We build pneumatic manipulators, and customers want a better vacuum suction cup for the gripper, one that stops glass and oily sheet metal from skating when the arm swings. They lift trays and cartons with it too. It's a wear part that a fitter swaps on the shop floor, so it has to be cheap. I want four sizes, 30, 35, 40 and 50 mm across the lip to suit our existing spacings, and 50,000 of each a year.

At 60 kPa below atmosphere they should lift 0.9, 1.2, 1.6 and 2.6 kg of level work, smallest first, with the arm accelerating upward at 5 m/s². They mustn't let go below twice that force. Nothing taller than 20 mm, please, and no more than 40 g for one of each together. Some trays picked with the 40 have a raised button in the middle, 1 mm high and 14 mm wide, which mustn't be pressed on.

The cup hangs under a flat holder face, 15 mm across for the 30 and 35 mm for the rest, on a drilled button head screw put in from below. The 30 and 40 use ISO 7380-1 M6 (head 10.5 x 3.3 mm, 3 mm air bore), the 35 uses ISO 7380-1 M4 (7.6 x 2.2, 2 mm bore), and the 50 uses ISO 7380-2 M6 with collar (13.6 x 3.3, 3 mm bore). The screw mustn't drop out while the fitter reaches up, its head must never touch the work, and the joint to the holder has to be airtight with no separate seal to lose. A rubber moulding shop will make them. Its tools open in two halves, and it has nobody to trim lips with a knife.

# The design

**What each lift asks of the vacuum**

The work's weight and the arm's acceleration add up, so each kilogram pulls with 9.81 + 5 = 14.81 N. With the factor of two, the cups must hold 26.7, 35.5, 47.4 and 77.0 N, smallest first.

The vacuum doesn't act over the whole lip. A soft lip lies flat on the work and seals at the inner edge of its contact band, so only the area inside the band counts. A pulled lip also creeps inward on oily work before it lets go. I allow 0.85 of the force for that, an estimate that a pull test has to confirm.

**How wide the sealing band can be**

A wide band bridges scratches better but costs lifting area. I use 2 mm on the 30 and 35, 2.5 mm on the 40 and 3 mm on the 50, which puts the inner edges at radii of 13, 15.5, 17.5 and 22 mm. The force is 0.85 × 0.06 MPa × π × r², which gives 27.1, 38.5, 49.1 and 77.5 N. On that estimate all four come out above the need, the 30 and the 50 only just, so the pull test decides. One more millimetre of band would give the 30 about 23 N and the 50 about 71 N, and both would fail.

The band is smooth and unbroken. It rises 0.4 mm toward the middle, so its outer edge touches first and the seal starts before the skirt has flattened.

**A flat cup, not a bellows**

A bellows follows uneven work, but its thin folds let the load sway when the arm swings. It also costs height. One fold with two 1.5 mm walls and a 3 mm opening takes the 50 from 17 to 23 mm, over the limit unless the difference comes out of the 10 mm of boss above the screw.

So each cup is a boss on a plain conical skirt. The 35, 40 and 50 have wide bosses, 20.5, 23.3 and 29.8 mm at the top. The 30's holder face is only 15 mm across, so its boss is 13.5 mm, and the 10.5 mm screw head sits inside that. With a sharp corner between boss and skirt, only 1.9 mm of rubber would be left beside the pocket. A hollow blend of 8.5 mm radius raises that to 2.9 mm.

The lip's edge is 0.6 to 0.7 mm thick on the three wide cups, so it bends easily. On the 30 it is 1 mm. Its skirt is shallower, and a 0.6 mm edge would leave only 0.6 mm of rubber above the dish where the air paths cross the last ring of ribs.

**Ribs that stop the skirt and grip the work**

A smooth dish is the simplest face. If it is sucked flat, though, it can seal round the mouth of the pocket and cut off the rest of the vacuum. On the 50 that leaves a 13.8 mm circle, measured outside the mouth's rounded edge, which holds 0.06 × π × 6.9² = 9 N.

Rings of ribs, 1.4 mm wide with flat tops, end the skirt's travel and press on the work to resist sliding. Oil can drain into the grooves between them. Four air paths, 2 mm wide, cross all the rings and join every groove to the screw while the ribs are seated. Each rib end carries a shallow round dimple.

On the 30, 35 and 50 the dish floor is level out to the last ring, so the 3, 4 and 5 rings have their tops in one plane. That plane lies 1.5 mm behind the lip on the 30 and 35, and 2.5 mm on the 50. The free skirt outside the last ring is 3.3, 3.7 and 6.3 mm wide, so each one drops by 40 to 45% of its width. A 2.5 mm drop on the two small cups would risk laying the skirt on the work inside the band, which would shrink the vacuum area.

**The 40 and the tray button**

Ribs in one plane would press on the tray's raised button. The 40 therefore has a conical dish, with its four rings 0.8, 1.5, 2.3 and 3.0 mm behind the lip from outside to inside. When the second ring from the outside touches, the innermost still has 1.5 mm of room. I estimate that full vacuum sinks the boss by 1.9 mm, which leaves 1.1 mm over the tray.

The price is grip. On flat work only the two outer rings help, and their ribs are 0.6 mm high where the other cups have 1 mm.

**Holding the screw and sealing on the holder**

Each screw head sits in a pocket behind a small bead. For the M6 head the mouth is 10 mm and the pocket 10.5 mm, for the M4 head 7 and 7.5 mm, and for the collar head 13 and 13.5 mm. The rubber stretches by 5 to 9% to let the head in, then closes under its widest part.

The head's lower face ends up 2.7, 3.3, 3.7 and 3.7 mm above the lip plane, smallest cup first. On the 30 and the 50 that is 1.2 mm behind the rib tops, the least on the three level faces. On the 40 it is 2.2 mm behind the second ring.

The screw squeezes the 6 to 10 mm of rubber above its head by about a tenth, and the flat boss top seals on the holder. A vulcanised metal boss would give the screw a hard stop, but it would need a separate seal. It is also heavy: an aluminium core filling the 50's boss above the screw seat adds 6.7 cm³ × (2.7 − 1.25) g/cm³ = 9.7 g and takes the set to about 42 g.

**Nitrile rubber, pressed in two plates**

Nitrile rubber resists mineral oil, in which natural rubber and EPDM swell. At 60 Shore A I expect a lip soft enough to seal and ribs firm enough to act as a stop. One compound serves all four sizes.

Each cup is pressed from a weighed slug and cured in the shut mould. At about 8 minutes a cycle, one shift gives 60 cycles, so four nests make 240 cups a day, or 57,600 in 240 days. That covers a size without the dearer tool and runner waste of injection moulding.

One plate forms the outside. The other forms the face, the pocket and the hole. They part on the upright edge of the rim, 0.3 mm behind the lip, so the flash stays off the sealing face and can be torn away. The ribs stand at least 1.0 mm apart, which leaves that much steel between their grooves in the mould. The bead is a 0.25 mm undercut per side, and the warm cup strips over it.

**Fitting and changing a cup**

The fitter pushes the screw in from the ribbed side until the head passes the bead, offers the cup up and tightens. From first contact, a squeeze of a tenth takes about 0.6, 0.9, 0.7 and 1.0 turn, smallest cup first. Air leaves through the screw's bore into the holder, so no hose touches the cup. Changing one takes a single hex key.

**Check against the brief**

- Lip sizes: met, 30, 35, 40 and 50 mm.
- Payload at twice the force: to be tested, by pulling cups off oily sheet. The calculation leaves about 1% in hand on the 50 and 2% on the 30, and it rests on the 0.85 allowance. A cup that falls short needs a narrower band.
- Cartons: to be tested. Board leaks, and the pump has to hold 60 kPa against that.
- Height: met, 12, 12, 14 and 17 mm against 20 mm.
- Mass: met, about 32 g for the set at 1.25 g/cm³, against 40 g.
- No skating: to be tested, dry and oily. The brief gives no sideways acceleration, so the buyer must name one to set the pass mark. The 40 is the likeliest to fall short, and its outer ribs would then have to be reshaped.
- Tray button: to be tested. The estimated room is 1.1 mm for a 1 mm button, and only if the button's centre lies within 1.8 mm of the cup's axis; further out it meets the second ring from the inside. If it is pressed on, the inner ribs must be made lower.
- Screw head clear of the work: to be tested. On flat work the sizes leave at least 1.2 mm with the ribs seated, less what they compress. Over the tray button the 40 has about 3.7 − 1.9 − 1 = 0.8 mm at full vacuum.
- Screw held before fitting: to be tested.
- Airtight joint: to be tested. Nothing but the fitter's feel stops the screw from being overtightened, so the turns given above must go into the fitting instructions.
- Holder faces: met, 13.5 mm boss on the 15 mm face and at most 29.8 mm on the 35 mm faces.
- Two-part tools: met, with the bead stripped warm off its 0.25 mm undercut.
- No knife trimming: to be tested. It depends on the flash tearing off cleanly at the rim and round the top of the hole.
- Volume: 57,600 a year per size at the assumed cycle, to be confirmed at the press.
- Cost: not costed. It needs the moulding shop's prices for the tools and the cups before release.

The 35 has the most heavily loaded screw seat. Its M4 head has about 17 mm² of flat rubber to bear on, so 1.2 kg × 14.81 = 17.8 N gives 1.1 MPa, against 0.6 MPa or less on the others. The screw's own squeeze comes on top and has still to be worked out. I would test it first for creep.

design.py (build123d, millimetres) builds the pieces and their assembly, and ends with product, the parts list, where each made piece names the folder of its shop programs. Its other words: bodies: what moves as one, the first standing still; joints: a tree, each at 0 in the pose drawn; after: joints that move first; loose: taken away before the rest moves; order: each copy with the way it comes from, and how far; show: about six seconds of the product at work; part_of: the larger machine; yearly: how many are made in a year; spec: the ratings, loads, sizes and flows of such a product; turn: leaves its place by turning; tools: tool points with their payload.

FILE: design.py
"""Flat anti-slip vacuum suction cups in four sizes, each one moulding of nitrile rubber, 60 Shore A."""
from math import asin, degrees, floor, pi, radians, tan
from typing import NamedTuple

from build123d import *


class Mount(NamedTuple):
    """The stepped bore for the host's hollow screw."""
    hole_d: float
    mouth_d: float      # of the pocket; smaller than the head, which snaps in behind it
    air_bore: float     # the clear passage through the screw


class Cup(NamedTuple):
    """The sizes of one cup. Its axis is Z, and its lip lies on z = 0."""
    lip_d: float
    height: float
    rim: float          # thickness of the lip's edge
    skirt_slope: float  # degrees from the lip plane
    blend_r: float      # from the skirt into the boss
    boss_d: float       # at the top
    boss_draft: float   # degrees
    edge_r: float       # round the top of the boss
    mount: Mount
    pocket_depth: float
    band_w: float       # the smooth sealing band
    band_step: float    # from the band into the ribbed dish
    dish_depth: float   # from the lip plane to the mouth of the pocket
    level_floor: bool   # the dish is level out to the last ring, so that the ribs seat together; otherwise it is one cone
    rings: int          # of ribs
    ring_start: float   # from the mouth to the middle of the first ring
    ring_pitch: float
    rib_h: float        # at the rib's middle


# The host's screw, drilled through, squeezes the boss by about 10%, and the boss's flat top seals on the holder
M4 = Mount(hole_d=4, mouth_d=7, air_bore=2)            # ISO 7380-1 M4 button head, 7.6 x 2.2
M6 = Mount(hole_d=5.7, mouth_d=10, air_bore=3)         # ISO 7380-1 M6 button head, 10.5 x 3.3
M6_COLLAR = M6._replace(mouth_d=13)                    # ISO 7380-2 M6 button head with collar, 13.6 x 3.3

CUP_30 = Cup(lip_d=30, height=12, rim=1, skirt_slope=33, blend_r=8.5, boss_d=13.5, boss_draft=3, edge_r=1.5,
             mount=M6, pocket_depth=3.5, band_w=2, band_step=0.5,  # pocket and band
             dish_depth=2.5, level_floor=True, rings=3, ring_start=1.2, ring_pitch=2.4, rib_h=1)  # dish and ribs
CUP_35 = Cup(lip_d=35, height=12, rim=0.6, skirt_slope=42, blend_r=3.5, boss_d=20.5, boss_draft=1, edge_r=1.5,
             mount=M4, pocket_depth=3, band_w=2, band_step=0.5,  # pocket and band
             dish_depth=2.5, level_floor=True, rings=4, ring_start=1.5, ring_pitch=2.7, rib_h=1)  # dish and ribs
CUP_40 = Cup(lip_d=40, height=14, rim=0.7, skirt_slope=35, blend_r=3, boss_d=23.3, boss_draft=1, edge_r=2,
             mount=M6, pocket_depth=3, band_w=2.5, band_step=0.5,
             dish_depth=4, level_floor=False, rings=4, ring_start=1.5, ring_pitch=3, rib_h=0.6)
CUP_50 = Cup(lip_d=50, height=17, rim=0.6, skirt_slope=42, blend_r=5, boss_d=29.8, boss_draft=1, edge_r=2,
             mount=M6_COLLAR, pocket_depth=3.5, band_w=3, band_step=0.7,  # pocket and band
             dish_depth=3.5, level_floor=True, rings=5, ring_start=1.5, ring_pitch=2.5, rib_h=1)  # dish and ribs

BAND_RISE = 0.4   # the band is a flat cone, so that its outer edge seals first
STEP_R = 0.2
LIP_LAND = 0.5    # the band's flat outer edge
LIP_R = 0.25
RIM_R = 0.4       # on the back of the rim
FLOOR_BLEND_R = 1  # from a level floor into the skirt
RIB_W = 1.4
RIB_R = 0.1       # round the rib's top
DIMPLE_D = 1.1    # the shallow round mark on each end of a rib
DIMPLE_DEPTH = 0.05
AIR_PATHS = 4
AIR_PATH_W = 2

# Pocket for the screw's head
MOUTH_R = 0.4
BEAD_H = 1        # the bead at the mouth keeps the screw in the cup
BEAD_W = 0.25     # how far the pocket widens behind it, to the size of the head
POCKET_R = 0.5    # corner of the head's seat
HOLE_R = 0.3      # leads the screw into the hole

AT_30 = (-18.7, 4.8)
AT_35 = (10.6, -15.1)
AT_40 = (-24.2, 36)
AT_50 = (20.5, 26.3)
TURN_40 = 47

# In use
VACUUM_KPA = 60   # below the atmosphere
PULL_OFF = 0.85   # a pulled lip creeps inward on oily work, and lets go at this share of the vacuum's force inside the band
SAFETY = 2        # the trade's factor for level work (upright: 4)
GRAVITY = 9.81    # m/s2
ACCELERATION = 5  # m/s2, of the host's lift
LIFT = 30
SET_BACK = 6


def ring_radii(cup):
    return [cup.mount.mouth_d / 2 + cup.ring_start + i * cup.ring_pitch for i in range(cup.rings)]


def band_r(cup):
    """Radius of the sealing band's inner edge."""
    return cup.lip_d / 2 - cup.band_w


def floor_r(cup):
    """Radius from which the dish falls toward the band."""
    return ring_radii(cup)[-1] if cup.level_floor else cup.mount.mouth_d / 2


def dish_z(cup, r):
    """Height of the dish over the lip plane at radius r."""
    fall = cup.dish_depth - BAND_RISE - cup.band_step
    return cup.dish_depth - fall * max(r - floor_r(cup), 0) / (band_r(cup) - floor_r(cup))


def seat_z(cup):
    """Height of the face that the screw's head bears on."""
    return cup.dish_depth + cup.pocket_depth


def skirt_root(cup):
    """Radius and height at which the skirt's cone meets the boss."""
    rise, lean = tan(radians(cup.skirt_slope)), tan(radians(cup.boss_draft))
    z = (cup.rim + rise * ((cup.lip_d - cup.boss_d) / 2 - lean * cup.height)) / (1 - rise * lean)
    return cup.boss_d / 2 + lean * (cup.height - z), z


def rated_newtons(cup):
    """The rating for weight and acceleration together: the force that pulls the work off, over the safety factor."""
    return PULL_OFF * VACUUM_KPA / 1000 * pi * band_r(cup) ** 2 / SAFETY


def payload_kg(cup):
    """The level work that the host may lift within that rating, rounded down to a tenth."""
    return floor(10 * rated_newtons(cup) / (GRAVITY + ACCELERATION)) / 10


def moulded_cup(cup):
    lip_r, hole_r, mouth_r = cup.lip_d / 2, cup.mount.hole_d / 2, cup.mount.mouth_d / 2
    pocket_r, bead_z = mouth_r + BEAD_W, cup.dish_depth + BEAD_H
    floor_edge = [((floor_r(cup), cup.dish_depth), FLOOR_BLEND_R)] if cup.level_floor else []
    corners = [  # of the half section, each with its radius
        ((lip_r, 0), LIP_R),
        ((lip_r, cup.rim), RIM_R),
        (skirt_root(cup), cup.blend_r),
        ((cup.boss_d / 2, cup.height), cup.edge_r),
        ((hole_r, cup.height), 0),
        ((hole_r, seat_z(cup)), HOLE_R),
        ((pocket_r, seat_z(cup)), POCKET_R),
        ((pocket_r, bead_z + BEAD_W), 0),
        ((mouth_r, bead_z), 0),
        ((mouth_r, cup.dish_depth), MOUTH_R),
        *floor_edge,
        ((band_r(cup), BAND_RISE + cup.band_step), STEP_R),
        ((band_r(cup), BAND_RISE), STEP_R),
        ((lip_r - LIP_LAND, 0), 0),
    ]
    with BuildPart() as ribs:
        # The ribs between two air paths: flat tops, round ends, and a dimple on each end
        for r in ring_radii(cup):
            end = degrees(asin((AIR_PATH_W + RIB_W) / 2 / r))
            top = dish_z(cup, r) - cup.rib_h
            with BuildSketch(Plane.XY.offset(top)):
                with BuildLine(mode=Mode.PRIVATE):
                    middle = CenterArc((0, 0), r, end, 360 / AIR_PATHS - 2 * end)
                SlotArc(middle, RIB_W)
            extrude(amount=dish_z(cup, r - RIB_W) - top)
            fillet(ribs.edges(Select.LAST).group_by(Axis.Z)[0], RIB_R)
            with BuildSketch(Plane.XY.offset(top)):
                with Locations(middle @ 0, middle @ 1):
                    Circle(DIMPLE_D / 2)
            extrude(amount=DIMPLE_DEPTH, mode=Mode.SUBTRACT)

    with BuildPart() as part:
        # Boss, skirt, sealing band, dish and stepped bore
        with BuildSketch(Plane.XZ) as section:
            Polygon(*[point for point, _ in corners], align=None)
            for point, radius in corners:
                if radius:
                    fillet(section.vertices().sort_by_distance(point)[0], radius)
        revolve(axis=Axis.Z)

        # The rings of ribs, parted by the air paths
        with PolarLocations(0, AIR_PATHS):
            add(ribs.part)
    return part.part


def make_cup_30():
    return moulded_cup(CUP_30)


def make_cup_35():
    return moulded_cup(CUP_35)


def make_cup_40():
    return moulded_cup(CUP_40)


def make_cup_50():
    return moulded_cup(CUP_50)


if __name__ == "__main__":
    assembly = Compound(children=[
        Location((*AT_50, 0)) * make_cup_50(),  # Cup 50-1
        Location((*AT_40, CUP_40.height), (180, 0, -TURN_40)) * make_cup_40(),  # Cup 40-1
        Location((*AT_35, 0)) * make_cup_35(),  # Cup 35-1
        Location((*AT_30, 0)) * make_cup_30(),  # Cup 30-1
    ])

CUPS = [(CUP_50, AT_50), (CUP_35, AT_35), (CUP_30, AT_30), (CUP_40, AT_40)]


def on_axis(cup, at, z):
    """The point of a cup's axis that is z from its lip plane, as the cup lies."""
    return [*at, cup.height - z if cup is CUP_40 else z]


product = {
    "name": "Flat anti-slip vacuum suction cups",
    "yearly": 50000,
    "part_of": "vacuum gripper of a pneumatic manipulator",
    "pieces": {f"Cup {cup.lip_d}": {"folder": f"cup_{cup.lip_d}", "material": "rubber NBR", "finish": "black rubber"}
               for cup, _ in CUPS},
    "bodies": {f"cup {cup.lip_d}": [f"Cup {cup.lip_d}-1"] for cup, _ in CUPS},
    "joints": [
        {"name": "lift 40", "type": "turn-slide", "on": "cup 50", "moves": "cup 40",
         "at": [AT_40[0], AT_40[1] + SET_BACK / 2, CUP_40.height / 2],
         "axis": [0, 0, 1], "about": [1, 0, 0], "range": {"slide": [0, LIFT], "turn": [0, 180]},
         "after": {"lift 40.slide": LIFT}, "loose": True},
        {"name": "lift 35", "type": "slide", "on": "cup 50", "moves": "cup 35", "at": [*AT_35, 0],
         "axis": [0, 0, 1], "range": [0, LIFT], "loose": True},
        {"name": "lift 30", "type": "slide", "on": "cup 50", "moves": "cup 30", "at": [*AT_30, 0],
         "axis": [0, 0, 1], "range": [0, LIFT], "after": {"lift 40.slide": LIFT}, "loose": True},
    ],
    "tools": [{"on": f"Cup {cup.lip_d}-1", "at": on_axis(cup, at, 0), "payload_kg": payload_kg(cup)}
              for cup, at in CUPS],
    "order": [{"put": [f"Cup {cup.lip_d}-1"], "from": [0, 0, 1], "travel": LIFT} for cup, _ in CUPS],
    "show": [
        {"move": {"lift 40.slide": LIFT}, "seconds": 1},
        {"move": {"lift 40.turn": 180}, "seconds": 1.5},
        {"move": {"lift 40.slide": 0}, "seconds": 1},
        {"move": {"lift 40.slide": LIFT, "lift 35": LIFT, "lift 30": LIFT}, "seconds": 1.2},
        {"move": {"lift 40.slide": 0, "lift 35": 0, "lift 30": 0}, "seconds": 1.3},
    ],
    "spec": {
        "grams": 32,
        "flows": [{"of": "air", "bar": -VACUUM_KPA / 100, "in": on_axis(cup, at, BAND_RISE + cup.band_step),
                   "out": on_axis(cup, at, cup.height - 1), "bore": cup.mount.air_bore} for cup, at in CUPS],
    },
}
